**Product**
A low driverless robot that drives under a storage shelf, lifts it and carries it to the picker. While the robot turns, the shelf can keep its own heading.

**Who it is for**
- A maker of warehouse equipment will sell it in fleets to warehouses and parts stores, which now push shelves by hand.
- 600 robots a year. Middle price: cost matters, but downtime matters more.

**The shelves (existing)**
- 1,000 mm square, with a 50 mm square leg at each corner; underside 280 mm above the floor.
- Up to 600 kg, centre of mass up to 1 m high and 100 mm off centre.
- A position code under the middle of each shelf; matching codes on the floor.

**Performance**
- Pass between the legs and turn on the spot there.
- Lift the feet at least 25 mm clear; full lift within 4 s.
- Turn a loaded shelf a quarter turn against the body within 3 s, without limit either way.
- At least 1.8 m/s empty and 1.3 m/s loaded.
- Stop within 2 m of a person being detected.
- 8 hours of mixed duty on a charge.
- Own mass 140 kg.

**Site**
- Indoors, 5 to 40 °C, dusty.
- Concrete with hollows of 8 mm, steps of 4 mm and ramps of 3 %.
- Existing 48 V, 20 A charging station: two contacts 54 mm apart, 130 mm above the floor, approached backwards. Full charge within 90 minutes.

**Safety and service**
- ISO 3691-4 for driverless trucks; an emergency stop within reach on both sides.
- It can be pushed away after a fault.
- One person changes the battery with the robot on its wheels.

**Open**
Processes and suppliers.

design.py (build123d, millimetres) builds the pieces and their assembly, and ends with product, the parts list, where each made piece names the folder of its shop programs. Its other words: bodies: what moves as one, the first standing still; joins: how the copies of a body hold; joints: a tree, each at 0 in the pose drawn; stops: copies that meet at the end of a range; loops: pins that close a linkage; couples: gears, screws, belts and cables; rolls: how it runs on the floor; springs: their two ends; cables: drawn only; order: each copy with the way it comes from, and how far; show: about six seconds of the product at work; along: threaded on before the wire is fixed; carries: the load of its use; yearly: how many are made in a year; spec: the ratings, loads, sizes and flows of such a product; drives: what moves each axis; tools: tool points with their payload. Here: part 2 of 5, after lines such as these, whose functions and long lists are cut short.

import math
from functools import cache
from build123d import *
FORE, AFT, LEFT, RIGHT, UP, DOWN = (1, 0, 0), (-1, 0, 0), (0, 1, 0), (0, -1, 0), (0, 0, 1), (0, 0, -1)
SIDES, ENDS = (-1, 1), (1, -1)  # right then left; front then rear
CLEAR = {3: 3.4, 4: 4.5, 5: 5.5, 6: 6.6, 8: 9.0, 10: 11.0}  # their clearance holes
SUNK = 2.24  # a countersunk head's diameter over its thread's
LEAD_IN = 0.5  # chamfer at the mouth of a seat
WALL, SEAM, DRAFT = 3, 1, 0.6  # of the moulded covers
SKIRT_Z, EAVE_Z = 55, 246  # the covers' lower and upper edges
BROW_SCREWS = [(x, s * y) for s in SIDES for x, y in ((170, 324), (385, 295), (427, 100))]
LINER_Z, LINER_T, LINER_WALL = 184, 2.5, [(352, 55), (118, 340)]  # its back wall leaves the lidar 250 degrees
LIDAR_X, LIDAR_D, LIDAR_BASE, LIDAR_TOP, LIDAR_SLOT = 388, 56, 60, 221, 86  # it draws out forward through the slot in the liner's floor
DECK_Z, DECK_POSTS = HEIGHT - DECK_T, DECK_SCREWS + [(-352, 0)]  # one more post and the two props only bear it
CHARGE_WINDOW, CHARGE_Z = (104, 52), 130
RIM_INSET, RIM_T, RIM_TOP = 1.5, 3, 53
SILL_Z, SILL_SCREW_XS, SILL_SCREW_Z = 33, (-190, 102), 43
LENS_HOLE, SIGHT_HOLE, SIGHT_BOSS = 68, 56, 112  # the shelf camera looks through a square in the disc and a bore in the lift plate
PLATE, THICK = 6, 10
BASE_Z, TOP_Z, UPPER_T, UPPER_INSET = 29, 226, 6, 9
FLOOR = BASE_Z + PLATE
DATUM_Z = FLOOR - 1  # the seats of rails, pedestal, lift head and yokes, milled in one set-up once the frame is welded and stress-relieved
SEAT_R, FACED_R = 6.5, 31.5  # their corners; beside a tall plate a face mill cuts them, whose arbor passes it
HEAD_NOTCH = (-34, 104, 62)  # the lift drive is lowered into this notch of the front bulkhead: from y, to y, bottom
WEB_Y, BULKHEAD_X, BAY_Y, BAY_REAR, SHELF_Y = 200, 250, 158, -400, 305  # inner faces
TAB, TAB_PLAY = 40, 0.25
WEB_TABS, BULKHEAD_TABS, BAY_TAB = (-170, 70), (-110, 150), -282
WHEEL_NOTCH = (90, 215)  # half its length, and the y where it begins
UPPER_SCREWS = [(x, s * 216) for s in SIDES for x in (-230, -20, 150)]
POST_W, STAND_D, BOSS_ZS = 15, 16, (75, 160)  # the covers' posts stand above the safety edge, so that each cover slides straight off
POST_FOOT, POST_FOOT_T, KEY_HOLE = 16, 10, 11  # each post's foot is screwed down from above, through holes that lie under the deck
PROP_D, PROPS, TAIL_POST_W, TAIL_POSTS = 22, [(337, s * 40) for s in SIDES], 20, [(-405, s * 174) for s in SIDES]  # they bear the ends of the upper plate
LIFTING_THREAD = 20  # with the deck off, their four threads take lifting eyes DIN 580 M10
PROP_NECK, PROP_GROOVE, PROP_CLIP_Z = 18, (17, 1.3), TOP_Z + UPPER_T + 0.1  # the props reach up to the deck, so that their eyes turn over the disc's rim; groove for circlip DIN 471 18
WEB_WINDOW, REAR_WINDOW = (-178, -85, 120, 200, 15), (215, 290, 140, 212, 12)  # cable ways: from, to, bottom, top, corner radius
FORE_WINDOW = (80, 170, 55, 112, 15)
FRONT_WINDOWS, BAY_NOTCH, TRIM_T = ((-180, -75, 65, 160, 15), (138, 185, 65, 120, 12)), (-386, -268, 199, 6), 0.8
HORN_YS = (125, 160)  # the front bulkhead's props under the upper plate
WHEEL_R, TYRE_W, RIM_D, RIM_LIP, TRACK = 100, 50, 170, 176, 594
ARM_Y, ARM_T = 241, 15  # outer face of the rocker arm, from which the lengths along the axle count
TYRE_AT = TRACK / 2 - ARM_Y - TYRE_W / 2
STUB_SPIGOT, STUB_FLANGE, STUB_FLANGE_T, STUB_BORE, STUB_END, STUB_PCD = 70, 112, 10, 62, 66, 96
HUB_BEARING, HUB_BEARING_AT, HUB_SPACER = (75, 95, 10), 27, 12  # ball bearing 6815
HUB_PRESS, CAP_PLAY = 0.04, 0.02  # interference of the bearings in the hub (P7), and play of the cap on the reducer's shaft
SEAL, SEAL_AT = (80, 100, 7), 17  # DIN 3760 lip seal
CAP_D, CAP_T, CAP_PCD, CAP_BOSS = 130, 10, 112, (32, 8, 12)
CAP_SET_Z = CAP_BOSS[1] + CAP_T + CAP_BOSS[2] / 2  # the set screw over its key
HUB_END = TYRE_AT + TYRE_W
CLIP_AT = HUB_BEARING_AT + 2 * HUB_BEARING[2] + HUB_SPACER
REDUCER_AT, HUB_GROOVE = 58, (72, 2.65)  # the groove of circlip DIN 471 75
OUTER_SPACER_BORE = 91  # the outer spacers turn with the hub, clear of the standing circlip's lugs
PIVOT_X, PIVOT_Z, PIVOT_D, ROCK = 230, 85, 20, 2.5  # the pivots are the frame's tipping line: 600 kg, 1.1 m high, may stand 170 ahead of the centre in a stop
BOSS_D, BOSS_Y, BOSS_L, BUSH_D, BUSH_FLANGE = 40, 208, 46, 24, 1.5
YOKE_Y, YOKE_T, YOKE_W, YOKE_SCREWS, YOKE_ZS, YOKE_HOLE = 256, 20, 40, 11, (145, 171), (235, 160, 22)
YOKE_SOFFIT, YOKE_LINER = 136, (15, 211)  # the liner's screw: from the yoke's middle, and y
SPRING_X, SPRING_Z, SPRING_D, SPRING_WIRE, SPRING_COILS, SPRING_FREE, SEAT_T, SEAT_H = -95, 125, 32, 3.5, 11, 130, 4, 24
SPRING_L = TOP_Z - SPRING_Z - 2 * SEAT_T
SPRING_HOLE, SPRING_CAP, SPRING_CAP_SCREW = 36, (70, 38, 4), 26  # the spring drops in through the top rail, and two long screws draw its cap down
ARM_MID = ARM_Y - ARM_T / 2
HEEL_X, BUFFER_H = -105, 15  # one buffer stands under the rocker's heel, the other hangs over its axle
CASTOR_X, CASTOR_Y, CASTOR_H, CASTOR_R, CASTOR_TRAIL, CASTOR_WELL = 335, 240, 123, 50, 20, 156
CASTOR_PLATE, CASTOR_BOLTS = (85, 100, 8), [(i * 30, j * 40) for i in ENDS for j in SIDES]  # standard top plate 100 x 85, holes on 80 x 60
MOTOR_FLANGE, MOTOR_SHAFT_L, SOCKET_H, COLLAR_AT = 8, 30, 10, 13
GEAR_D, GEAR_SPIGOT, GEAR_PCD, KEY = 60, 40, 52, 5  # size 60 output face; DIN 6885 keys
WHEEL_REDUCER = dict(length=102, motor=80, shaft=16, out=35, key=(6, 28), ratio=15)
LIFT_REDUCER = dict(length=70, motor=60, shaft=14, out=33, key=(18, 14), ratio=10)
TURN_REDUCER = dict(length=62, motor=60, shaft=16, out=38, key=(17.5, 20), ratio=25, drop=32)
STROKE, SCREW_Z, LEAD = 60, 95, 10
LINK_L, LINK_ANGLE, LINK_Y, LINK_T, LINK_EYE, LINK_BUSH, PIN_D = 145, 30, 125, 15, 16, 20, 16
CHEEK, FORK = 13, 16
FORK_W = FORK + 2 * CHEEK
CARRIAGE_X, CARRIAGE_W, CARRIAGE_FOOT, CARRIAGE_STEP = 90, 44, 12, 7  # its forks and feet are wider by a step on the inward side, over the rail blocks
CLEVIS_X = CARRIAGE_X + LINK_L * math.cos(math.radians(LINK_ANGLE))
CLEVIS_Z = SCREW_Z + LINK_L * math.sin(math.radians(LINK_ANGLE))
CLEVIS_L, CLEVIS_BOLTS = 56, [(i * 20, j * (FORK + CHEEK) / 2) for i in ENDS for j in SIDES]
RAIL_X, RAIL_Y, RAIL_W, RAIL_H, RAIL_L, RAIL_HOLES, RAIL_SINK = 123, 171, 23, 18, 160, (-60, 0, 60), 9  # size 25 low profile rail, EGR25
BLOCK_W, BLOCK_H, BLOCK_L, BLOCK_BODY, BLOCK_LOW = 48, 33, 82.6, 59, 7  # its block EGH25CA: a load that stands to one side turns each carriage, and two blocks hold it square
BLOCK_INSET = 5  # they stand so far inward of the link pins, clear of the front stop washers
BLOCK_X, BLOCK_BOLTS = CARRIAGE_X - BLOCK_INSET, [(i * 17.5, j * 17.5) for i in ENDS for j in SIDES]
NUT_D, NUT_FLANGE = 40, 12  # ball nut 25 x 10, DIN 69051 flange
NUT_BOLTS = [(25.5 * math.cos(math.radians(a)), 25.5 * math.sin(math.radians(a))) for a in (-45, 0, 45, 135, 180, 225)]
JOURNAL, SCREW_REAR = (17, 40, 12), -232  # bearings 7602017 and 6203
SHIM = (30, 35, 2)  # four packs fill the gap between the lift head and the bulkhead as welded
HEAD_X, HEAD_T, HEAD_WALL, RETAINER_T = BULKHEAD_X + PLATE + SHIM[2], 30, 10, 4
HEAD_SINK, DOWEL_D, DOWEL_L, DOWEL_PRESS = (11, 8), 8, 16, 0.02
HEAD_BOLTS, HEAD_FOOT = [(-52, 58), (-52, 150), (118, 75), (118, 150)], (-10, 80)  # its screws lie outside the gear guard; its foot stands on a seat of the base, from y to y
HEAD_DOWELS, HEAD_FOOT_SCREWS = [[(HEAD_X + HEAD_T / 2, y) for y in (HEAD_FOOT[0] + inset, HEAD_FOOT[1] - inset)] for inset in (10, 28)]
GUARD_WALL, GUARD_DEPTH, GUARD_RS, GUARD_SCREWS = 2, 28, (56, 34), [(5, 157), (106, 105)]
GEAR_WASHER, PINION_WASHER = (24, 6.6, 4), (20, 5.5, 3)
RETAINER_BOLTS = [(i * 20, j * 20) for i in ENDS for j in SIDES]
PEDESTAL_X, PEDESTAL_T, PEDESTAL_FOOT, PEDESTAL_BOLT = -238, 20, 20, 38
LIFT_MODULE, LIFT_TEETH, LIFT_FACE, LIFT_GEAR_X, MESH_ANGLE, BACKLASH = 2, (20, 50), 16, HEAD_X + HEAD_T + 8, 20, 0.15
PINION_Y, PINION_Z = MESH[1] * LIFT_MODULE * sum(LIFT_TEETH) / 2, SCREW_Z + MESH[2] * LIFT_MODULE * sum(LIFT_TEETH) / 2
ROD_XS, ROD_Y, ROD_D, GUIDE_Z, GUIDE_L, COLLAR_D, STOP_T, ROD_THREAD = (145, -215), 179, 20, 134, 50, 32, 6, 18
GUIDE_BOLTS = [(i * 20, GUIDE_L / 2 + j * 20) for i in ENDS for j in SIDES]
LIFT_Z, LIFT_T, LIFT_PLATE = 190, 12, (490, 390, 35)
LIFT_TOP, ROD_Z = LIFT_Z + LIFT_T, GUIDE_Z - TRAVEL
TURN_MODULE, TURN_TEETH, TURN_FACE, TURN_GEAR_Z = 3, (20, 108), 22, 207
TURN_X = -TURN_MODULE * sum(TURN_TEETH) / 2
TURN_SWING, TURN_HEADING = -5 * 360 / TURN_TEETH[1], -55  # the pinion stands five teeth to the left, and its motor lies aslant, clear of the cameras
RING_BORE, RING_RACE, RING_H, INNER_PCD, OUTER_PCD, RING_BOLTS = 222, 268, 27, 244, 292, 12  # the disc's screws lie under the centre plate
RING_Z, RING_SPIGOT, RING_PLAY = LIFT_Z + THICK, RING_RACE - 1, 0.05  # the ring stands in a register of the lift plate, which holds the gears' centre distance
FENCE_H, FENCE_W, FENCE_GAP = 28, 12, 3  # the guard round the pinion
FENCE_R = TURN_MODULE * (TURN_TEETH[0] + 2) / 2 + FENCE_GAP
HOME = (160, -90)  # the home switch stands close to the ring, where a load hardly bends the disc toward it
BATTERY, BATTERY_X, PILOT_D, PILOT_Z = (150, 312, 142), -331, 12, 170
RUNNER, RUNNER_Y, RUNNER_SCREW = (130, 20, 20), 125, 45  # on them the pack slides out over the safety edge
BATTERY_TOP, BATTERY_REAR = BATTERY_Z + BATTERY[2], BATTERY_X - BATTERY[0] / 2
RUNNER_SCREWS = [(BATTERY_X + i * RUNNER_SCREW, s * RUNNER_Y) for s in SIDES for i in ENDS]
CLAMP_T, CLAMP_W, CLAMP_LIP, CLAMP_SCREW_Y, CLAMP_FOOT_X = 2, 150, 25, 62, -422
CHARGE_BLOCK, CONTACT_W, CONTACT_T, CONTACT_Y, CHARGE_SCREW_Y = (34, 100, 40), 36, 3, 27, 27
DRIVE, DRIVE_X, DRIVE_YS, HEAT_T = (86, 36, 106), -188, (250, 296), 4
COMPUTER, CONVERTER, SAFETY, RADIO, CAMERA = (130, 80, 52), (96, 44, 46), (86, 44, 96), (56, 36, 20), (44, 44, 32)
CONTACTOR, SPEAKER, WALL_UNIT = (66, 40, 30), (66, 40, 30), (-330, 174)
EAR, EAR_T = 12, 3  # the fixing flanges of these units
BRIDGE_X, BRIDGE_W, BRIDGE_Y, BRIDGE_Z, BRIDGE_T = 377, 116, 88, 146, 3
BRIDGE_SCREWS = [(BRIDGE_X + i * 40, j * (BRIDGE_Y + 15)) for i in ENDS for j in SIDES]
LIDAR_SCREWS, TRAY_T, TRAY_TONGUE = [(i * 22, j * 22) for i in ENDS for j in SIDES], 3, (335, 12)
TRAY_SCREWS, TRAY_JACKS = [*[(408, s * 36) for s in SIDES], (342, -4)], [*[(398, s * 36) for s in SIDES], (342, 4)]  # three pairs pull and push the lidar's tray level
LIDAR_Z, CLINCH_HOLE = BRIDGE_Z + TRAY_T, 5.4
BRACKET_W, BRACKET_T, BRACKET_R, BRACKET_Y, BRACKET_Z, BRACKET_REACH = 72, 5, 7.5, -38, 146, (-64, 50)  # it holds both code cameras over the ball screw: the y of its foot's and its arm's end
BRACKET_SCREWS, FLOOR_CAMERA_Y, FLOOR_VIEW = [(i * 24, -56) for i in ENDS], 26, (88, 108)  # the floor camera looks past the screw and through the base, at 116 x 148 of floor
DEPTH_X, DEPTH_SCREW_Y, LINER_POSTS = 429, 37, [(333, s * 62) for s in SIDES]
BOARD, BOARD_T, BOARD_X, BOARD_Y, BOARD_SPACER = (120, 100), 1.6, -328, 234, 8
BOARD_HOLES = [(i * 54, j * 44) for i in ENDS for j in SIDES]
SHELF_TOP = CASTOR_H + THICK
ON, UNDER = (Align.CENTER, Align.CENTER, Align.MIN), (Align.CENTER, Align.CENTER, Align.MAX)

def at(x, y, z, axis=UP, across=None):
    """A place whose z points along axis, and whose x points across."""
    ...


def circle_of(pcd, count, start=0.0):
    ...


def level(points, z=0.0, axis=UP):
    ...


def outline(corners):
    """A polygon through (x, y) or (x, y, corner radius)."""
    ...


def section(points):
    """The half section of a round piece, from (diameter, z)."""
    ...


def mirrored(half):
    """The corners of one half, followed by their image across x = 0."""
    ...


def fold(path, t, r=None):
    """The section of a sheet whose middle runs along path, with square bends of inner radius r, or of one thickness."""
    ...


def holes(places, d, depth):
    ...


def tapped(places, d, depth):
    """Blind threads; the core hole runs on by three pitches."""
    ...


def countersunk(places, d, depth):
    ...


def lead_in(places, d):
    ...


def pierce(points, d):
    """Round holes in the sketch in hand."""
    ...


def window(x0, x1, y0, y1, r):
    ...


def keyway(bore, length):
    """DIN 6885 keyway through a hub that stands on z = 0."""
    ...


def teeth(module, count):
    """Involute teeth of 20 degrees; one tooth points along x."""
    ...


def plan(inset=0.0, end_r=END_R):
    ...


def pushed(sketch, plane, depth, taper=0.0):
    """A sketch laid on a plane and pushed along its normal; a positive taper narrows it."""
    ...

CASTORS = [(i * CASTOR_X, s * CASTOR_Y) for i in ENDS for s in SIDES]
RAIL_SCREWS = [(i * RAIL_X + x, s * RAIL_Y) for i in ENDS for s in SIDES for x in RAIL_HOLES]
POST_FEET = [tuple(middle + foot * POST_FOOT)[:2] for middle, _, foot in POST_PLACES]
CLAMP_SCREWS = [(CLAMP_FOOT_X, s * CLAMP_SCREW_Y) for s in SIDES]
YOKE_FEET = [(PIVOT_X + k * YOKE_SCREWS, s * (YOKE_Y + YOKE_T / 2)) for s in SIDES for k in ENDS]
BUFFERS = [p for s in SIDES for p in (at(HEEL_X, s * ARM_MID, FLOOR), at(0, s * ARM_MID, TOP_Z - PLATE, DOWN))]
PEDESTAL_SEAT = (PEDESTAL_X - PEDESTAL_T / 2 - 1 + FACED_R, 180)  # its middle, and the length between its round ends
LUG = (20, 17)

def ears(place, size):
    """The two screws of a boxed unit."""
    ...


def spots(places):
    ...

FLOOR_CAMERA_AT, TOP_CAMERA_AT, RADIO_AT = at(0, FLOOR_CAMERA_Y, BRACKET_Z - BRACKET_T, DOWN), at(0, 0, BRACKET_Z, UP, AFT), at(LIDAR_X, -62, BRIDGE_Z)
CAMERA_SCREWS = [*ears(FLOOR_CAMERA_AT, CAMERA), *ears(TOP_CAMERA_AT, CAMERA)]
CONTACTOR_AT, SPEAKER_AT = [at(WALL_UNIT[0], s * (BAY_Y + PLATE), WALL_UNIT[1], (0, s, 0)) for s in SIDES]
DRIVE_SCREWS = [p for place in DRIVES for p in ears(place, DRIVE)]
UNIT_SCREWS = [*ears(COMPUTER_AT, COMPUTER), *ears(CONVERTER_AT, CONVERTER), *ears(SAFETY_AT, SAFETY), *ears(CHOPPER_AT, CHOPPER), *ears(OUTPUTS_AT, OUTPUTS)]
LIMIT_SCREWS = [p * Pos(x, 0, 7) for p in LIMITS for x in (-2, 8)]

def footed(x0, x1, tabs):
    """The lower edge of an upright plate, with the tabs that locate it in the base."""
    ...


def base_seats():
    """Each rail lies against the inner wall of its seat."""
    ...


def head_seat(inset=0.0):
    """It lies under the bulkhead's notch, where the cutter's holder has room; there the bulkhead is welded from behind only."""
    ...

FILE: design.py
@cache
def make_base_plate(milled=True):
    with BuildPart() as part:
        with BuildSketch():
            add(plan(RIM_INSET + RIM_T))
            for s in SIDES:
                window(-WHEEL_NOTCH[0], WHEEL_NOTCH[0], s * WHEEL_NOTCH[1], s * 400, 12)
                window(-215, -70, s * 45, s * 135, 15)
                window(-385, -280, s * 20, s * 100, 15)
                window(-30, 30, s * 100, s * 175, 15)
            window(70, 215, 25, 135, 15)
            pierce(CASTORS, CASTOR_WELL)
            with Locations((0, FLOOR_CAMERA_Y)):
                RectangleRounded(*FLOOR_VIEW, 12, mode=Mode.SUBTRACT)
            with Locations(*[(x, s * (WEB_Y + PLATE / 2)) for s in SIDES for x in WEB_TABS], *[(BAY_TAB, s * (BAY_Y + PLATE / 2)) for s in SIDES]):
                Rectangle(TAB + TAB_PLAY, PLATE + TAB_PLAY, mode=Mode.SUBTRACT)
            with Locations(*[(i * (BULKHEAD_X + PLATE / 2), y) for i in ENDS for y in BULKHEAD_TABS]):
                Rectangle(PLATE + TAB_PLAY, TAB + TAB_PLAY, mode=Mode.SUBTRACT)
            pierce(POST_FEET + RUNNER_SCREWS + BRACKET_SCREWS, CLEAR[5])
            pierce(YOKE_FEET + PROPS + HEAD_FOOT_SCREWS, CLEAR[8])
            pierce(spots(LIMIT_SCREWS), 3)
            pierce(spots(DRIVE_SCREWS + UNIT_SCREWS), 4)
            pierce(BRIDGE_SCREWS + CLAMP_SCREWS, 5)
            pierce(spots(BUFFERS[::2]), 6)
        extrude(amount=PLATE)
        if milled:
            with BuildSketch(Plane.XY.offset(PLATE)):
                add([*base_seats(), head_seat()])
                with Locations((PEDESTAL_SEAT[0], 0)):
                    SlotCenterToCenter(PEDESTAL_SEAT[1], 2 * FACED_R, rotation=90)
            extrude(amount=DATUM_Z - FLOOR, mode=Mode.SUBTRACT)
            holes(level(RAIL_SCREWS, PLATE), 6, PLATE)
            holes(level([(PEDESTAL_X, s * PEDESTAL_BOLT) for s in SIDES], PLATE), 5, PLATE)
            holes(level(HEAD_DOWELS, PLATE), DOWEL_D - DOWEL_PRESS, PLATE)
            lead_in(level(HEAD_DOWELS, DATUM_Z - BASE_Z), DOWEL_D - DOWEL_PRESS)
    return part.part


@cache
def make_web():
    """One of the two spines; the drive unit swings in its large window."""
    with BuildPart() as part:
        with BuildSketch():
            add(outline([*footed(-BULKHEAD_X, BULKHEAD_X, WEB_TABS), (BULKHEAD_X, LINER_Z), (195, LINER_Z, 5), (170, TOP_Z - PLATE), (-BULKHEAD_X, TOP_Z - PLATE)]))
            window(-54, 54, 46, 162, 10)
            window(*WEB_WINDOW)
            window(-225, -85, 55, 100, 15)
            window(*FORE_WINDOW)
            pierce([(PIVOT_X, PIVOT_Z)], PIVOT_D)
            pierce([(PIVOT_X, z) for z in YOKE_ZS], CLEAR[6])
            pierce([(rod + x, GUIDE_Z + z) for rod in ROD_XS for x, z in GUIDE_BOLTS], CLEAR[6])
        extrude(amount=PLATE)
        lead_in([Pos(PIVOT_X, PIVOT_Z, PLATE)], PIVOT_D)
    return part.part


@cache
def make_top_rail():
    """The web's upper flange; its wide place holds the cap of the rocker's spring, and the upper buffer."""
    with BuildPart() as part:
        with BuildSketch():
            edge, wide = WEB_Y + 28, ARM_MID + SPRING_HOLE / 2 + 7
            add(outline([(-BULKHEAD_X, WEB_Y), (170, WEB_Y), (170, edge, 5), (40, edge, 10), (10, wide, 10), (SPRING_X - 25, wide, 10), (SPRING_X - 55, edge, 10), (-BULKHEAD_X, edge)]))
            pierce([(x, y) for x, y in UPPER_SCREWS if y > 0], 5)
            pierce([(SPRING_X, ARM_MID)], SPRING_HOLE)
            pierce([(0, ARM_MID), *[(SPRING_X + i * SPRING_CAP_SCREW, ARM_MID) for i in ENDS]], 6)
        extrude(amount=PLATE)
    return part.part


@cache
def make_front_bulkhead():
    """It takes the lift's thrust through shims, and locates nothing."""
    with BuildPart() as part:
        with BuildSketch():
            edge, (y0, y1, z) = WEB_Y + PLATE, HEAD_NOTCH
            horn = [(HORN_YS[1], LINER_Z, 3), (HORN_YS[1], TOP_Z, 3), (HORN_YS[0], TOP_Z, 3), (HORN_YS[0], LINER_Z, 3)]
            notch = [(y1, LINER_Z, 3), (y1, z, 8), (y0, z, 8), (y0, LINER_Z, 3)]
            add(outline([*footed(-edge, edge, BULKHEAD_TABS), (edge, LINER_Z), *horn, *notch, *mirrored(horn)[4:], (-edge, LINER_Z)]))
            for way in FRONT_WINDOWS:
                window(*way)
            pierce(HEAD_BOLTS, 6)
        extrude(amount=PLATE)
    return part.part


@cache
def make_rear_bulkhead():
    with BuildPart() as part:
        with BuildSketch():
            add(outline([*footed(-SHELF_Y, SHELF_Y, BULKHEAD_TABS), (SHELF_Y, TOP_Z, 5), (-SHELF_Y, TOP_Z, 5)]))
            for s in SIDES:
                window(s * REAR_WINDOW[0], s * REAR_WINDOW[1], *REAR_WINDOW[2:])
                window(s * 18, s * 140, 58, 200, 20)
                window(s * 222, s * 288, 47, CASTOR_H - 15, 10)
            pierce([(0, PILOT_Z)], PILOT_D + 2)
        extrude(amount=PLATE)
    return part.part


@cache
def make_bay_wall():
    """Wall of the battery bay; cables cross in the notch of its top edge."""
    with BuildPart() as part:
        with BuildSketch():
            front, (x0, x1, z, r) = -BULKHEAD_X - PLATE, BAY_NOTCH
            add(outline([*footed(BAY_REAR, front, [BAY_TAB]), (front, TOP_Z), (x1, TOP_Z), (x1, z, r), (x0, z, r), (x0, TOP_Z), (BAY_REAR, TOP_Z, 3)]))
            pierce([(p.position.X, p.position.Z) for p in ears(SPEAKER_AT, SPEAKER)], 4)
            window(-380, -280, 50, CASTOR_H - 15, 12)
        extrude(amount=PLATE)
    return part.part


@cache
def make_castor_shelf():
    with BuildPart() as part:
        with BuildSketch():
            front = -BULKHEAD_X - PLATE
            add(outline([(front, BAY_Y + PLATE), (front, SHELF_Y - 12), (BAY_REAR + 6, SHELF_Y - 12, 20), (BAY_REAR + 6, BAY_Y + PLATE)]))
            pierce([(x - CASTOR_X, y + CASTOR_Y) for x, y in CASTOR_BOLTS], 8)
            pierce([(x + BOARD_X, y + BOARD_Y) for x, y in BOARD_HOLES], 3)
            pierce([(-CASTOR_X, CASTOR_Y)], 40)
        extrude(amount=THICK)
    return part.part


@cache
def make_sill_lug():
    with BuildPart() as part:
        with BuildSketch():
            add(outline([(-LUG[0] / 2, 0), (LUG[0] / 2, 0), (LUG[0] / 2, LUG[1], 4), (-LUG[0] / 2, LUG[1], 4)]))
            pierce([(0, SILL_SCREW_Z - FLOOR)], 4)
        extrude(amount=PLATE)
    return part.part


@cache
def make_upper_plate():
    """Ties the frame's top, roofs the lidar slot and carries brow and deck. It is closed under the disc's gap, and keeps drips off the electrics."""
    with BuildPart() as part:
        with BuildSketch():
            add(plan(UPPER_INSET))
            RectangleRounded(2 * BULKHEAD_X, 2 * WEB_Y, 38, mode=Mode.SUBTRACT)
            window(-408, -368, -150, 150, 15)
            for s in SIDES:
                window(-50, 90, s * 262, s * 305, 20)
            with Locations(*[(SPRING_X, s * ARM_MID) for s in SIDES]):
                SlotOverall(SPRING_CAP[0] + 4, SPRING_CAP[1] + 4, mode=Mode.SUBTRACT)
            pierce(POST_FEET + CLAMP_SCREWS, KEY_HOLE)
            pierce([(Vector(pull) + Vector(push)) / 2 for pull, push in zip(TRAY_SCREWS, TRAY_JACKS)], KEY_HOLE + 7)
            pierce(PROPS, PROP_NECK + 0.4)
            pierce(TAIL_POSTS, CLEAR[10])
            pierce(UPPER_SCREWS, CLEAR[5])
            pierce(DECK_POSTS, CLEAR[4])
            pierce(BROW_SCREWS, 4)
        extrude(amount=UPPER_T)
    return part.part


def post(length, d=12, threads=(4, 4), depth=10):
    """Tapped at its foot and its top; a short one is tapped through."""
    with BuildPart() as part:
        Cylinder(d / 2, length, align=ON)
        chamfer(part.edges().filter_by(GeomType.CIRCLE), 0.5)
        if length <= 2 * depth:
            holes([Pos(0, 0, length)], threads[0], length)
        else:
            for end, thread in zip((at(0, 0, 0, DOWN), Pos(0, 0, length)), threads):
                tapped([end], thread, depth)
    return part.part


@cache
def make_deck_post():
    return post(DECK_Z - TOP_Z - UPPER_T)


@cache
def make_liner_post():
    return post(LINER_Z - BRIDGE_Z)


@cache
def make_deck_prop():
    """Takes a foot on the deck's front down to the base, past the lidar. The upper plate lies between its shoulder and its circlip."""
    shoulder, clip, top, (groove, width) = TOP_Z - FLOOR, PROP_CLIP_Z - FLOOR, DECK_Z - FLOOR, PROP_GROOVE
    with BuildPart() as part:
        neck = [(PROP_NECK, shoulder), (PROP_NECK, clip), (groove, clip), (groove, clip + width), (PROP_NECK, clip + width), (PROP_NECK, top - 0.5), (PROP_NECK - 1, top)]
        revolve(section([(0, 0), (PROP_D - 1, 0), (PROP_D, 0.5), (PROP_D, shoulder), *neck, (0, top)]), Axis.Z)
        tapped([at(0, 0, 0, DOWN)], 8, LIFTING_THREAD)
        tapped([Pos(0, 0, top)], 10, LIFTING_THREAD)
    return part.part


@cache
def make_tail_post():
    with BuildPart() as part:
        Box(TAIL_POST_W, TAIL_POST_W, TOP_Z - FLOOR, align=ON)
        tapped([Pos(0, 0, TOP_Z - FLOOR)], 10, LIFTING_THREAD)
        tapped([at(-TAIL_POST_W / 2, 0, z - FLOOR, AFT) for z in BOSS_ZS], 5, 12)
    return part.part


@cache
def make_cover_post():
    """Screwed to the cover, and by its foot down on its stand. Drawn flat, with its height along y."""
    half, toe, top = POST_W / 2, POST_FOOT + STAND_D / 2, BOSS_ZS[1] + 8 - SKIRT_Z
    with BuildPart() as part:
        with BuildSketch():
            add(outline([(-half, 0), (toe, 0), (toe, POST_FOOT_T), (half, POST_FOOT_T, 3), (half, top, 3), (-half, top, 3)]))
            pierce([(0, z - SKIRT_Z) for z in BOSS_ZS], CLEAR[4])
        extrude(amount=POST_W)
        holes([at(POST_FOOT, POST_FOOT_T, half, LEFT)], CLEAR[5], POST_FOOT_T)
    return part.part


@cache
def make_cover_stand():
    return post(SKIRT_Z - FLOOR, STAND_D, (5, 5))


# ---------------------------------------------------------------- rockers and wheels


def swung(x, z, angle):
    """Where a point of the rocker lies once it has tipped nose down by angle."""
    c, s = math.cos(math.radians(angle)), math.sin(math.radians(angle))
    return PIVOT_X + (x - PIVOT_X) * c + (z - PIVOT_Z) * s, PIVOT_Z - (x - PIVOT_X) * s + (z - PIVOT_Z) * c


@cache
def make_rocker_arm():
    """Its heel and its horn land flat on the buffers at the ends of the travel, and its neck rises clear of the castor's swing."""
    heel = [swung(HEEL_X + k, FLOOR + BUFFER_H, ROCK) for k in (-14, 22)]
    horn = [swung(k, TOP_Z - PLATE - BUFFER_H, -ROCK) for k in (12, -12)]
    pad = CASTOR_X - CASTOR_PLATE[0] / 2
    lower = [(*heel[0], 3), (*heel[1], 10), (0, 70), (PIVOT_X + 18, 49, 30), (pad, CASTOR_H), (pad, SHELF_TOP), (CASTOR_X + 38, SHELF_TOP)]
    upper = [(CASTOR_X + 38, SHELF_TOP + 8, 5), (280, 160, 30), (PIVOT_X + 15, 122, 30), (30, 128), (*horn[0], 2), (*horn[1], 2), (-30, 136), (SPRING_X + 25, SPRING_Z, 10), (heel[0][0], SPRING_Z, 3)]
    with BuildPart() as part:
        with BuildSketch():
            add(outline(lower + upper))
            with Locations((0, WHEEL_R)):
                Circle(STUB_FLANGE / 2 + 4)
            pierce([(0, WHEEL_R)], STUB_SPIGOT)
            pierce([(x, WHEEL_R + z) for x, z in circle_of(STUB_PCD, 6, 30)], 6)
            pierce([(PIVOT_X, PIVOT_Z)], BOSS_D + 0.3)
            pierce([(84 + 47 * k, 94 - 2 * k) for k in range(3)], 32)
        extrude(amount=ARM_T)
        tapped([at(SPRING_X, SPRING_Z, ARM_T / 2, LEFT)], 6, 12)
        lead_in([Pos(0, WHEEL_R, ARM_T)], STUB_SPIGOT)
    return part.part


def sleeve(outside, bore, length, edge=0.5):
    with BuildPart() as part:
        revolve(section([(bore + 2 * edge, 0), (outside - 2 * edge, 0), (outside, edge), (outside, length - edge), (outside - 2 * edge, length), (bore + 2 * edge, length), (bore, length - edge), (bore, edge)]), Axis.Z)
    return part.part


@cache
def make_pivot_boss():
    return sleeve(BOSS_D, BUSH_D, BOSS_L)


@cache
def make_castor_pad():
    with BuildPart() as part:
        with BuildSketch():
            RectangleRounded(*CASTOR_PLATE[:2], 10)
            pierce(CASTOR_BOLTS, 8)
        extrude(amount=THICK)
    return part.part


@cache
def make_pivot_yoke():
    """Bridges the rocker from base to web, and holds the outer end of its pivot pin. Drawn in y and z."""
    web, outer = WEB_Y + PLATE, YOKE_Y + YOKE_T
    with BuildPart() as part:
        with BuildSketch():
            add(outline([(YOKE_Y, DATUM_Z), (outer, DATUM_Z), (outer, 135, 20), (YOKE_Y - 10, LINER_Z, 10), (web, LINER_Z), (web, YOKE_SOFFIT), (YOKE_Y, YOKE_SOFFIT, 7)]))
            pierce([YOKE_HOLE[:2]], YOKE_HOLE[2])
        extrude(amount=YOKE_W)
        holes([at(outer, PIVOT_Z, YOKE_W / 2, FORE)], PIVOT_D, YOKE_T)
        lead_in([at(outer, PIVOT_Z, YOKE_W / 2, FORE)], PIVOT_D)
        holes([Pos(YOKE_Y + YOKE_T / 2, PIVOT_Z, YOKE_W)], 5, YOKE_W)  # for the set screw, from either side
        tapped([at(YOKE_Y + YOKE_T / 2, DATUM_Z, YOKE_W / 2 + k * YOKE_SCREWS, RIGHT) for k in ENDS], 8, 18)
        tapped([at(web, z, YOKE_W / 2, AFT) for z in YOKE_ZS], 6, 14)
        tapped([at(YOKE_LINER[1], LINER_Z, YOKE_W / 2 + k * YOKE_LINER[0], LEFT) for k in ENDS], 4, 9)  # one for either side
    return part.part


def clevis_pin(d, grip, groove, width, stock=0.0):
    """A headed pin with a groove for its clip; the head bears at z = 0. Stock is what grinding takes off the shank."""
    shank, end = d - PIN_PLAY + stock, -grip - width - 3
    with BuildPart() as part:
        revolve(section([(0, 3), (d + 5, 3), (d + 6, 2.5), (d + 6, 0), (shank, 0), (shank, -grip), (groove, -grip), (groove, -grip - width), (shank, -grip - width), (shank, end + 1 + stock / 2), (shank - stock - 2, end), (0, end)]), Axis.Z)
    return part.part


PIN_PLAY, PIVOT_GRIP, LINK_GRIP = 0.04, YOKE_Y + YOKE_T - WEB_Y + 0.6, FORK_W + 0.3  # the pivot's grip allows for the welded web
PIVOT_GROOVE, LINK_GROOVE = (19, 1.3), (12, 1.35)  # DIN 471 and DIN 6799: diameter, width


@cache
def make_pivot_pin():
    return clevis_pin(PIVOT_D, PIVOT_GRIP, *PIVOT_GROOVE)


@cache
def make_spring_seat():
    with BuildPart() as part:
        spigot = SPRING_D - 2 * SPRING_WIRE - 2
        revolve(section([(0, 0), (SPRING_D + 2, 0), (SPRING_D + 2, SEAT_T), (spigot, SEAT_T), (spigot, SEAT_H - 6), (spigot - 4, SEAT_H), (0, SEAT_H)]), Axis.Z)
        holes([Pos(0, 0, SEAT_H)], 6, SEAT_H)
    return part.part


@cache
def make_spring_cap():
    """Carries the upper seat. Its screws take hold while the spring is still free, and let it off again before the rocker is drawn out."""
    with BuildPart() as part:
        with BuildSketch():
            SlotOverall(*SPRING_CAP[:2])
            pierce([(k * SPRING_CAP_SCREW, 0) for k in (-1, 0, 1)], CLEAR[6])
        extrude(amount=SPRING_CAP[2])
    return part.part


@cache
def make_rocker_spring():
    with BuildPart() as part:
        Cylinder(SPRING_D / 2, SPRING_L, align=ON)
        Cylinder(SPRING_D / 2 - SPRING_WIRE, SPRING_L, align=ON, mode=Mode.SUBTRACT)
    return part.part


@cache
def make_stub_axle():
    """Hollow: the reducer lies inside it, and the hub's bearings run on it."""
    seat, spigot = HUB_BEARING[0], STUB_SPIGOT - 0.04
    with BuildPart() as part:
        outside = [(spigot - 2, -12), (spigot, -11), (spigot, 0), (STUB_FLANGE - 1, 0), (STUB_FLANGE, 0.5), (STUB_FLANGE, STUB_FLANGE_T - 0.5), (STUB_FLANGE - 1, STUB_FLANGE_T), (SEAL[0], STUB_FLANGE_T), (SEAL[0], HUB_BEARING_AT - 2), (SEAL[0] - 1.5, HUB_BEARING_AT), (seat, HUB_BEARING_AT)]
        groove = [(seat, CLIP_AT), (HUB_GROOVE[0], CLIP_AT), (HUB_GROOVE[0], CLIP_AT + HUB_GROOVE[1]), (seat, CLIP_AT + HUB_GROOVE[1]), (seat, STUB_END - 1), (seat - 2, STUB_END)]
        revolve(section([*outside, *groove, (GEAR_SPIGOT + 0.04, STUB_END), (GEAR_SPIGOT + 0.04, REDUCER_AT), (STUB_BORE, REDUCER_AT), (STUB_BORE, -11.5), (STUB_BORE + 1, -12)]), Axis.Z)
        holes(level(circle_of(STUB_PCD, 6), STUB_FLANGE_T), CLEAR[6], STUB_FLANGE_T)
        holes(level(circle_of(GEAR_PCD, 4, 45), STUB_END), CLEAR[5], STUB_END - REDUCER_AT)
    return part.part


@cache
def make_wheel_hub():
    seat, shelf = HUB_BEARING[1] - HUB_PRESS, HUB_END - CAP_T
    with BuildPart() as part:
        outside = [(119, SEAL_AT), (120, SEAL_AT + 0.5), (120, TYRE_AT - 3), (RIM_LIP - 1, TYRE_AT - 3), (RIM_LIP, TYRE_AT - 2.5), (RIM_LIP, TYRE_AT), (RIM_D, TYRE_AT), (RIM_D, HUB_END - 1), (RIM_D - 2, HUB_END)]
        recess = [(CAP_D + 1, HUB_END), (CAP_D, HUB_END - 0.5), (CAP_D, shelf), (seat + 2, shelf), (seat, shelf - 1), (seat, HUB_BEARING_AT), (seat - 6, HUB_BEARING_AT)]
        revolve(section([*outside, *recess, (seat - 6, SEAL_AT + SEAL[2]), (SEAL[1], SEAL_AT + SEAL[2]), (SEAL[1], SEAL_AT + 1), (SEAL[1] + 1, SEAL_AT)]), Axis.Z)
        tapped(level(circle_of(CAP_PCD, 6, 30), shelf), 6, 14)
    return part.part


@cache
def make_outer_spacer():
    return sleeve(HUB_BEARING[1] - 0.1, OUTER_SPACER_BORE, HUB_SPACER, 0.3)


@cache
def make_inner_spacer():
    return sleeve(HUB_BEARING[0] + 6, HUB_BEARING[0] + 0.1, HUB_SPACER, 0.3)


@cache
def make_drive_cap():
    """Slides on the reducer's keyed shaft, and is screwed to the hub where the shaft puts it: rim and holes are clear. Its boss stands on z = 0.

    A set screw holds the key tight, and two M8 screws in its spare threads jack it off the hub when the wheel is changed."""
    boss, h, outer = CAP_BOSS
    bore, rim_d = WHEEL_REDUCER["shaft"] + CAP_PLAY, CAP_D - 1
    with BuildPart() as part:
        revolve(section([(bore + 1, 0), (boss - 1, 0), (boss, 0.5), (boss, h), (rim_d - 1, h), (rim_d, h + 0.5), (rim_d, h + CAP_T - 0.5), (rim_d - 1, h + CAP_T),
                         (boss, h + CAP_T), (boss, h + CAP_T + outer - 0.5), (boss - 1, h + CAP_T + outer), (bore, h + CAP_T + outer), (bore, 0.5)]), Axis.Z)
        keyway(WHEEL_REDUCER["shaft"], h + CAP_T + outer)
        holes(level(circle_of(CAP_PCD, 6, 30), h + CAP_T), CLEAR[6], CAP_T)
        holes(level(circle_of(CAP_PCD, 2), h + CAP_T), 8, CAP_T)
        holes([at(boss / 2, 0, CAP_SET_Z, FORE)], 5, (boss - bore) / 2)
    return part.part


# ---------------------------------------------------------------- lift and turntable

BLOCK_TOP = DATUM_Z + BLOCK_H


@cache
def make_carriage():
    """Beam across two rail blocks, with the ball nut in its middle and a fork for each link. Drawn in y and z."""
    foot, waist, top, y0, y1 = BLOCK_TOP + CARRIAGE_FOOT, SCREW_Z - LINK_EYE - 2, SCREW_Z + LINK_EYE, LINK_Y - FORK_W / 2, LINK_Y + FORK_W / 2
    fork = [(y1, foot, 4.5), (y1, top, 1), (y1 - CHEEK, top, 1), (y1 - CHEEK, waist - 4, 4.5), (y0 + CHEEK, waist - 4, 4.5), (y0 + CHEEK, top, 1), (y0, top, 1), (y0, waist - 4, 7)]
    with BuildPart() as part:
        with BuildSketch():
            add(outline(mirrored([(130, 48, 10), (RAIL_Y - BLOCK_W / 2 - 4, BLOCK_TOP, 7), (RAIL_Y + BLOCK_W / 2, BLOCK_TOP), (RAIL_Y + BLOCK_W / 2, foot, 1), *fork, (33, waist + 3, 7), (33, SCREW_Z + 26, 8)])))
            pierce([(0, SCREW_Z)], NUT_D + 0.04)
        extrude(amount=CARRIAGE_W + CARRIAGE_STEP)
        with Locations((0, SCREW_Z, CARRIAGE_W)):
            Box(2 * y0, 2 * SCREW_Z, CARRIAGE_STEP, align=ON, mode=Mode.SUBTRACT)
        tapped(level([(y, SCREW_Z + z) for y, z in NUT_BOLTS], CARRIAGE_W), 6, 16)
        holes([at(s * y1, SCREW_Z, CARRIAGE_W / 2, (s, 0, 0)) for s in SIDES], PIN_D, FORK_W)
        lead_in([at(s * y1, SCREW_Z, CARRIAGE_W / 2, (s, 0, 0)) for s in SIDES], PIN_D)
        lead_in([Pos(0, SCREW_Z, CARRIAGE_W), at(0, SCREW_Z, 0, DOWN)], NUT_D + 0.04)
        seats = [at(s * RAIL_Y + y, foot, CARRIAGE_W / 2 + BLOCK_INSET + x, LEFT) for s in SIDES for x, y in BLOCK_BOLTS]
        holes(seats, CLEAR[6], CARRIAGE_FOOT)
        holes([p * Pos(0, 0, 5) for p in seats], 11, 5)  # spot faces
    return part.part


@cache
def make_lift_link():
    with BuildPart() as part:
        with BuildSketch():
            with Locations((LINK_L / 2, 0)):
                SlotCenterToCenter(LINK_L, 2 * LINK_EYE)
            pierce([(0, 0), (LINK_L, 0)], LINK_BUSH)
        extrude(amount=LINK_T)
        lead_in(level([(0, 0), (LINK_L, 0)], LINK_T), LINK_BUSH)
    return part.part


@cache
def make_link_pin():
    return clevis_pin(PIN_D, LINK_GRIP, *LINK_GROOVE)


@cache
def make_lift_clevis():
    """Its face that bears under the lift plate lies on z = 0, and its cheeks stand up."""
    reach = LIFT_Z - CLEVIS_Z
    with BuildPart() as part:
        with BuildSketch():
            RectangleRounded(CLEVIS_L, FORK_W, 3)
        extrude(amount=reach + LINK_EYE)
        with Locations((0, 0, reach - LINK_EYE - 1.5)):
            Box(CLEVIS_L, FORK, 3 * LINK_EYE, align=ON, mode=Mode.SUBTRACT)
        holes([at(0, FORK_W / 2, reach, LEFT)], PIN_D, FORK_W)
        lead_in([at(0, FORK_W / 2, reach, LEFT)], PIN_D)
        tapped(level(CLEVIS_BOLTS, 0, DOWN), 6, 16)
    return part.part

@cache
def make_lift_head():
    """Holds the screw's thrust bearings and the gearmotor at the gears' centre distance. Drawn in y and z; z = 0 faces the bulkhead.

    Its dowelled foot sets the screw's height and line from the same set-up as the rails."""
    pocket = HEAD_T - HEAD_WALL
    with BuildPart() as part:
        with BuildSketch():
            y0, y1 = HEAD_FOOT
            add(outline([(-64, 46, 10), (y0, 46, 9), (y0, DATUM_Z), (y1, DATUM_Z), (y1, 48, 9), (130, 60, 10), (130, 162, 10), (-64, 162, 10)]))
            pierce(HEAD_BOLTS, CLEAR[6])
            pierce([(0, SCREW_Z)], JOURNAL[1] - 6)
            pierce([(PINION_Y, PINION_Z)], GEAR_SPIGOT + 0.04)
            pierce([(PINION_Y + y, PINION_Z + z) for y, z in circle_of(GEAR_PCD, 4, 45)], CLEAR[5])
        extrude(amount=HEAD_T)
        holes([at(0, SCREW_Z, 0, DOWN)], JOURNAL[1], 2 * JOURNAL[2])
        holes([at(PINION_Y, PINION_Z, 0, DOWN)], GEAR_D + 4, pocket)
        lead_in([at(0, SCREW_Z, 0, DOWN)], JOURNAL[1])
        lead_in([at(PINION_Y, PINION_Z, 0, DOWN)], GEAR_D + 4)
        dowels, screws = [[at(y, DATUM_Z, x - HEAD_X, RIGHT) for x, y in row] for row in (HEAD_DOWELS, HEAD_FOOT_SCREWS)]
        holes(dowels, DOWEL_D + 0.02, DOWEL_L - 2)
        holes(dowels, DOWEL_D - 0.3, DOWEL_L)
        lead_in(dowels, DOWEL_D + 0.02)
        tapped(screws, 8, 18)
        tapped(level([(y, SCREW_Z + z) for y, z in RETAINER_BOLTS], 0, DOWN) + level(GUARD_SCREWS, HEAD_T), 4, 10)
        holes(level(HEAD_BOLTS, HEAD_T), *HEAD_SINK)
    return part.part


LIFT_AXES = [(0, SCREW_Z), (PINION_Y, PINION_Z)]


def guard_form(inset=0.0):
    """Round both lift gears, and as deep as their guard."""
    radii = [r - inset for r in GUARD_RS]
    spread = math.acos((radii[0] - radii[1]) / math.dist(*LIFT_AXES))
    touch = lambda k, a: (LIFT_AXES[k][0] + radii[k] * math.cos(a), LIFT_AXES[k][1] + radii[k] * math.sin(a))
    a = math.radians(MESH_ANGLE)
    with BuildSketch() as sketch:
        with BuildLine():
            ThreePointArc(touch(0, a + spread), touch(0, a + math.pi), touch(0, a - spread))
            Line(touch(0, a - spread), touch(1, a - spread))
            ThreePointArc(touch(1, a - spread), touch(1, a), touch(1, a + spread))
            Line(touch(1, a + spread), touch(0, a + spread))
        make_face()
    with BuildPart() as part:
        add(pushed(sketch.sketch, Plane.XY, GUARD_DEPTH - inset, DRAFT))
        fillet(part.edges().group_by(Axis.Z)[-1], GUARD_WALL + 1 - inset)
    return part.part


@cache
def make_gear_guard():
    """Keeps grease in, and fingers and cables out of the lift gears. Drawn in y and z; z = 0 bears on the lift head."""
    with BuildPart() as part:
        with BuildSketch():
            for axis, screw in zip(LIFT_AXES, GUARD_SCREWS):
                SlotCenterPoint(((axis[0] + screw[0]) / 2, (axis[1] + screw[1]) / 2), screw, 10)
            pierce(GUARD_SCREWS, CLEAR[4])
        extrude(amount=GUARD_WALL)
        add(guard_form())
        add(guard_form(GUARD_WALL), mode=Mode.SUBTRACT)
        for axis, washer in zip(LIFT_AXES, (GEAR_WASHER, PINION_WASHER)):
            holes(level([axis], GUARD_DEPTH), washer[0] + 3, GUARD_WALL)
    return part.part


FENCE_SCREWS = circle_of(2 * FENCE_R + FENCE_W, 3)[1:]


@cache
def make_pinion_guard():
    """Fences in the turn pinion, up to the teeth of the slewing ring."""
    with BuildPart() as part:
        with BuildSketch() as sketch:
            Circle(FENCE_R + FENCE_W)
            pierce([(0, 0)], 2 * FENCE_R)
            pierce([(-TURN_X, 0)], TURN_MODULE * (TURN_TEETH[1] + 2) + 2 * FENCE_GAP)
            fillet(sketch.vertices().filter_by(lambda v: v.X > 0), 2)
            pierce(FENCE_SCREWS, CLEAR[4])
        extrude(amount=FENCE_H)
    return part.part


@cache
def make_bearing_retainer():
    with BuildPart() as part:
        with BuildSketch():
            RectangleRounded(54, 54, 6)
            pierce([(0, 0)], JOURNAL[1] - 6)
            pierce(RETAINER_BOLTS, CLEAR[4])
        extrude(amount=RETAINER_T)
    return part.part


@cache
def make_screw_pedestal():
    """The screw's rear bearing floats in it. Drawn in y and z."""
    foot = DATUM_Z + PEDESTAL_FOOT
    with BuildPart() as part:
        with BuildSketch():
            add(outline(mirrored([(48, DATUM_Z), (48, foot, 1), (27, foot, 4.5), (27, SCREW_Z + 27, 20)])))
            pierce([(0, SCREW_Z)], JOURNAL[1] + 0.02)
        extrude(amount=PEDESTAL_T)
        holes([at(s * PEDESTAL_BOLT, foot, PEDESTAL_T / 2, LEFT) for s in SIDES], CLEAR[5], PEDESTAL_FOOT)
        lead_in([Pos(0, SCREW_Z, PEDESTAL_T), at(0, SCREW_Z, 0, DOWN)], JOURNAL[1] + 0.02)
    return part.part


def spur_gear(module, count, face, bore, hub=0):
    """Teeth from z = 0 to face; the hub, if any, lies below."""
    with BuildPart() as part:
        extrude(teeth(module, count), amount=face, dir=UP)
        if hub:
            Cylinder(14, hub, align=UNDER)
        holes([Pos(0, 0, face)], bore + 0.02, face + hub)
        lead_in([Pos(0, 0, face), at(0, 0, -hub, DOWN)], bore + 0.02)
        with Locations((0, 0, -hub)):
            keyway(bore, face + hub)
    return part.part


GEAR_HUB = LIFT_GEAR_X - HEAD_X - 2 * JOURNAL[2]


@cache
def make_lift_gear():
    return spur_gear(LIFT_MODULE, LIFT_TEETH[1], LIFT_FACE, JOURNAL[0], GEAR_HUB)


@cache
def make_lift_pinion():
    return spur_gear(LIFT_MODULE, LIFT_TEETH[0], LIFT_FACE, LIFT_REDUCER["shaft"])


@cache
def make_turn_pinion():
    return spur_gear(TURN_MODULE, TURN_TEETH[0], TURN_FACE, TURN_REDUCER["shaft"])


@cache
def make_guide_rod():
    with BuildPart() as part:
        Cylinder(ROD_D / 2, LIFT_Z - ROD_Z, align=ON)
        chamfer(part.edges().filter_by(GeomType.CIRCLE), 1)
        tapped([Pos(0, 0, LIFT_Z - ROD_Z), at(0, 0, 0, DOWN)], 10, ROD_THREAD)
    return part.part


@cache
def make_rest_collar():
    """The lowered lift plate rests on it."""
    return sleeve(COLLAR_D, ROD_D + 0.3, LIFT_Z - GUIDE_Z - GUIDE_L)


@cache
def make_stop_washer():
    """Under the rod's end: it meets the bushing at the top of the stroke."""
    return sleeve(COLLAR_D, CLEAR[10], STOP_T)


RODS = [(x, s * ROD_Y) for x in ROD_XS for s in SIDES]
CLEVISES = [(i * CLEVIS_X, s * LINK_Y) for i in ENDS for s in SIDES]
TURN_SHAFT = Rot(0, 0, TURN_SWING) * Pos(TURN_X, 0, LIFT_Z)
TURN_REDUCER_AT = TURN_SHAFT * Rot(0, 0, TURN_HEADING - TURN_SWING)


@cache
def make_lift_plate(milled=True):
    length, width, r = LIFT_PLATE
    with BuildPart() as part:
        with BuildSketch():
            half = [(-length / 2, width / 2, r), (-180, width / 2, 20), (-110, 142, 40), (75, 142, 40), (122, width / 2, 20), (185, width / 2, 20), (length / 2, 155, 20), (length / 2, 95, 15), (160, 60, 30)]
            add(outline([*half, *[(x, -y, c) for x, y, c in reversed(half)]]))
            for s in SIDES:
                with BuildSketch(mode=Mode.PRIVATE) as hollow:
                    Circle(RING_BORE / 2 - 6)
                    with Locations((0, s * 130)):
                        Rectangle(300, 204, mode=Mode.INTERSECT)
                    Circle(SIGHT_BOSS / 2, mode=Mode.SUBTRACT)
                    fillet(hollow.vertices().filter_by(lambda v: abs(v.Y) > 1), 12)
                add(hollow.sketch, mode=Mode.SUBTRACT)
            window(-230, -165, -92, -4, 12)
            pierce([(0, 0)], SIGHT_HOLE)
            pierce(circle_of(INNER_PCD, RING_BOLTS, 15), 8)
            pierce(RODS, CLEAR[10])
            pierce([(x + u, y + v) for x, y in CLEVISES for u, v in CLEVIS_BOLTS], CLEAR[6])
            pierce(spots([TURN_SHAFT]), GEAR_SPIGOT + 0.04)
            pierce(spots(TURN_REDUCER_AT * p for p in level(circle_of(GEAR_PCD, 4, 45))), CLEAR[5])
            pierce(spots(TURN_SHAFT * p for p in level(FENCE_SCREWS)), 4)
            pierce([HOME], CLEAR[8])
        extrude(amount=LIFT_T)
        if milled:
            bore, wall, floor = RING_BORE - 4, RING_SPIGOT + RING_PLAY, RING_Z - LIFT_Z
            revolve(section([(bore, floor), (wall, floor), (wall, LIFT_T - LEAD_IN), (wall + 2 * LEAD_IN, LIFT_T), (bore, LIFT_T)]), Axis.Z, mode=Mode.SUBTRACT)
            holes(level(spots([TURN_SHAFT]), LIFT_T), GEAR_D + 4, LIFT_TOP - RING_Z)  # sinks the reducer's screws under the pinion
    return part.part


# ---------------------------------------------------------------- mounts of battery and electrics

CLAMP_X = BATTERY_REAR - CLAMP_T / 2
CLAMP_PATH = [(CLAMP_FOOT_X - 8, FLOOR + CLAMP_T / 2), (CLAMP_X, FLOOR + CLAMP_T / 2), (CLAMP_X, BATTERY_TOP + CLAMP_T / 2), (BATTERY_REAR + CLAMP_LIP, BATTERY_TOP + CLAMP_T / 2)]
BRIDGE_PATH = [(k * y, z) for k in SIDES for y, z in [(BRIDGE_Y + 24, FLOOR + BRIDGE_T / 2), (BRIDGE_Y, FLOOR + BRIDGE_T / 2), (BRIDGE_Y, BRIDGE_Z - BRIDGE_T / 2)][::-k]]
BRACKET_PATH = [(BRACKET_REACH[0], FLOOR + BRACKET_T / 2), (BRACKET_Y, FLOOR + BRACKET_T / 2), (BRACKET_Y, BRACKET_Z - BRACKET_T / 2), (BRACKET_REACH[1], BRACKET_Z - BRACKET_T / 2)]
CONTACT_PATH = [(-4, CONTACT_T / 2), (-CHARGE_BLOCK[0] - CONTACT_T / 2, CONTACT_T / 2), (-CHARGE_BLOCK[0] - CONTACT_T / 2, 4 - CHARGE_BLOCK[2])]
CONTACT_SCREWS = [(-12, k * 10) for k in SIDES]


@cache
def make_battery_runner():
    with BuildPart() as part:
        Box(*RUNNER, align=ON)
        tapped([at(i * RUNNER_SCREW, 0, 0, DOWN) for i in ENDS], 5, 13)
    return part.part


@cache
def make_battery_clamp():
    """Holds the pack down and on its pilot, and carries the charging block. Wide holes let it be pushed up to the pack."""
    with BuildPart() as part:
        extrude(Plane.XZ * fold(CLAMP_PATH, CLAMP_T), amount=CLAMP_W / 2, both=True)
        holes(level(CLAMP_SCREWS, FLOOR + CLAMP_T), CLEAR[6], CLAMP_T)
        countersunk([at(BATTERY_REAR, s * CHARGE_SCREW_Y, CHARGE_Z - 8, FORE) for s in SIDES], 3, CLAMP_T)
    return part.part


@cache
def make_charge_block():
    """Insulator of the charging contacts. Drawn in x and z; its face on the clamp lies at x = 0, its top at y = 0."""
    depth, width, height = CHARGE_BLOCK
    with BuildPart() as part:
        with BuildSketch():
            add(outline([(0, 0), (-depth, 0, CONTACT_T + 1), (-depth, -height), (0, -height)]))
        extrude(amount=width / 2, both=True)
        holes([at(x, 0, s * CONTACT_Y + y, LEFT) for s in SIDES for x, y in CONTACT_SCREWS], 5, 8)  # for brass inserts, so that the leads are clamped metal on metal
        tapped([at(0, -height / 2 - 8, s * CHARGE_SCREW_Y, FORE) for s in SIDES], 3, 12)
    return part.part


@cache
def make_charge_contact():
    with BuildPart() as part:
        extrude(Plane.XZ * fold(CONTACT_PATH, CONTACT_T), amount=CONTACT_W / 2, both=True)
        holes(level(CONTACT_SCREWS, CONTACT_T), CLEAR[4], CONTACT_T)
    return part.part


@cache
def make_sensor_bridge():
    """Stands over the computer, with the lidar's tray on it and the depth camera under it. Drawn across the robot: x here is its y."""
    across = lambda points: [(y, BRIDGE_X - x) for x, y in points]
    with BuildPart() as part:
        extrude(Plane.XZ * fold(BRIDGE_PATH, BRIDGE_T), amount=BRIDGE_W / 2, both=True)
        holes(level(across(BRIDGE_SCREWS), FLOOR + BRIDGE_T), CLEAR[5], BRIDGE_T)
        holes(level(across(TRAY_SCREWS), BRIDGE_Z), CLINCH_HOLE, BRIDGE_T)
        countersunk(level(across([(DEPTH_X, s * DEPTH_SCREW_Y) for s in SIDES]), BRIDGE_Z), 3, BRIDGE_T)
        holes(level(across(LINER_POSTS + spots(ears(RADIO_AT, RADIO))), BRIDGE_Z), CLEAR[4], BRIDGE_T)
        holes(level(across(PROPS), BRIDGE_Z), PROP_D + 2, BRIDGE_T)
    return part.part


@cache
def make_lidar_tray():
    """Levelled and undone from above once the deck is off; it draws out forward with the lidar. Drawn upside down, about the lidar's axis."""
    under = lambda points: [(x - LIDAR_X, -y) for x, y in points]
    half, side, (tip, tongue) = LIDAR_BASE / 2, LIDAR_SLOT / 2 - 1, TRAY_TONGUE
    edge = [(half, side, 4), (-half, side, 10), (-half, tongue, 4), (tip - LIDAR_X, tongue, 4)]
    with BuildPart() as part:
        with BuildSketch():
            add(outline([*edge, *[(x, -y, r) for x, y, r in reversed(edge)]]))
            pierce(under(TRAY_SCREWS), CLEAR[4])
            pierce(under(TRAY_JACKS), 4)
        extrude(amount=TRAY_T)
        countersunk(level(LIDAR_SCREWS, TRAY_T), 3, TRAY_T)
    return part.part


@cache
def make_camera_bracket():
    """The floor camera hangs under its arm, 106 over the floor; the shelf camera stands on it, 129 under a carried shelf. Drawn across the robot: x here is its y."""
    across = lambda points: [(y, -x) for x, y in points]
    with BuildPart() as part:
        extrude(Plane.XZ * fold(BRACKET_PATH, BRACKET_T, BRACKET_R), amount=BRACKET_W / 2, both=True)
        holes(level(across(BRACKET_SCREWS), FLOOR + BRACKET_T), 5, BRACKET_T)
        holes(level(across(spots(CAMERA_SCREWS)), BRACKET_Z), 4, BRACKET_T)
    return part.part


@cache
def make_heat_plate():
    """Spreads two drives' heat into the base."""
    with BuildPart() as part:
        with BuildSketch():
            RectangleRounded(DRIVE[0] + 2 * EAR + 4, DRIVE_YS[1] - DRIVE_YS[0] + DRIVE[1] + 8, 5)
            pierce([(i * (DRIVE[0] + EAR) / 2, j * (DRIVE_YS[1] - DRIVE_YS[0]) / 2) for i in ENDS for j in SIDES], CLEAR[4])
        extrude(amount=HEAT_T)
    return part.part


def bare_board():
    with BuildPart() as part:
        with BuildSketch():
            RectangleRounded(*BOARD, 3)
            pierce(BOARD_HOLES, 3.2)
        extrude(amount=BOARD_T)
    return part.part


@cache
def make_power_board():
    return bare_board()


@cache
def make_control_board():
    return bare_board()




def turned(points):
    with BuildPart() as part:
        revolve(section(points), Axis.Z)
    return part.part


def ring(outside, bore, z0, z1):
    return turned([(bore, z0), (outside, z0), (outside, z1), (bore, z1)])


def socket(x, y, z, size=(14, 12)):
    """A keyed socket that stands on a unit."""
    with BuildPart() as part:
        with Locations((x, y, z)):
            Box(*size, SOCKET_H, align=ON)
        with Locations((x, y + size[1] / 2, z)):
            Box(3, 2, SOCKET_H, align=ON)
    return part.part


@cache
def make_screw(standard, d, length):
    tip = [(0, -length), (0.78 * d, -length), (d, -length + min(0.12 * d, 0.6))]
    if standard == "ISO4762":
        across, top = {3: 5.5, 4: 7, 5: 8.5, 6: 10, 8: 13, 10: 16}[d], d
        head = [(d, 0), (across, 0), (across, 0.9 * d), (0.9 * across, d)]
    elif standard == "ISO7380":
        across, top = {3: 5.7, 4: 7.6, 5: 9.5, 6: 10.5, 8: 14, 10: 17.5}[d], 0.55 * d
        head = [(d, 0), (across, 0), (across, 0.15 * top), (0.9 * across, 0.4 * top), (0.7 * across, 0.8 * top), (0.45 * across + 0.3 * d, top)]
    else:
        top, head = 0, [(d, -0.62 * d), (SUNK * d, 0)]
    with BuildPart() as part:
        revolve(section([*tip, *head, (0, top)]), Axis.Z)
        with BuildSketch(Plane.XY.offset(top)):
            RegularPolygon((0.4 if standard == "ISO4762" else 0.31) * d, 6, major_radius=False)
        extrude(amount=-0.4 * d, mode=Mode.SUBTRACT)
    return part.part


def cap_screw(d, length):
    return make_screw("ISO4762", d, length)


def button_screw(d, length):
    return make_screw("ISO7380", d, length)


def sunk_screw(d, length):
    return make_screw("ISO10642", d, length)


@cache
def make_hex_bolt(d, length, across, head):
    with BuildPart() as part:
        add(turned([(0, -length), (0.8 * d, -length), (d, 0.6 - length), (d, 0), (0, 0)]))
        with BuildSketch():
            RegularPolygon(across / 2, 6, major_radius=False)
        extrude(amount=head)
    return part.part


@cache
def make_clinch_nut():
    return turned([(4, -0.9), (CLINCH_HOLE, -0.9), (CLINCH_HOLE, 0), (7.9, 0), (7.9, 2), (4, 2)])


@cache
def make_shim():
    """Its slot hangs on the screw, which lies on z."""
    width, height, t = SHIM
    with BuildPart() as part:
        with BuildSketch():
            with Locations((0, 5)):
                RectangleRounded(width, height, 2)
            with Locations((0, -height / 2)):
                SlotCenterToCenter(height, 7, rotation=90, mode=Mode.SUBTRACT)
        extrude(amount=t)
    return part.part


@cache
def make_insert(d):
    return ring(d + 1, d, -1.5 * d + 0.5 * (d == 3), 0)


@cache
def make_washer(outside, bore, t):
    return ring(outside, bore, 0, t)


@cache
def make_dowel():
    return turned([(0, 0), (DOWEL_D - 1, 0), (DOWEL_D, 1), (DOWEL_D, DOWEL_L - 1), (DOWEL_D - 1, DOWEL_L), (0, DOWEL_L)])


@cache
def make_stud():
    return turned([(0, -25), (6, -25), (6, 0), (0, 0)])
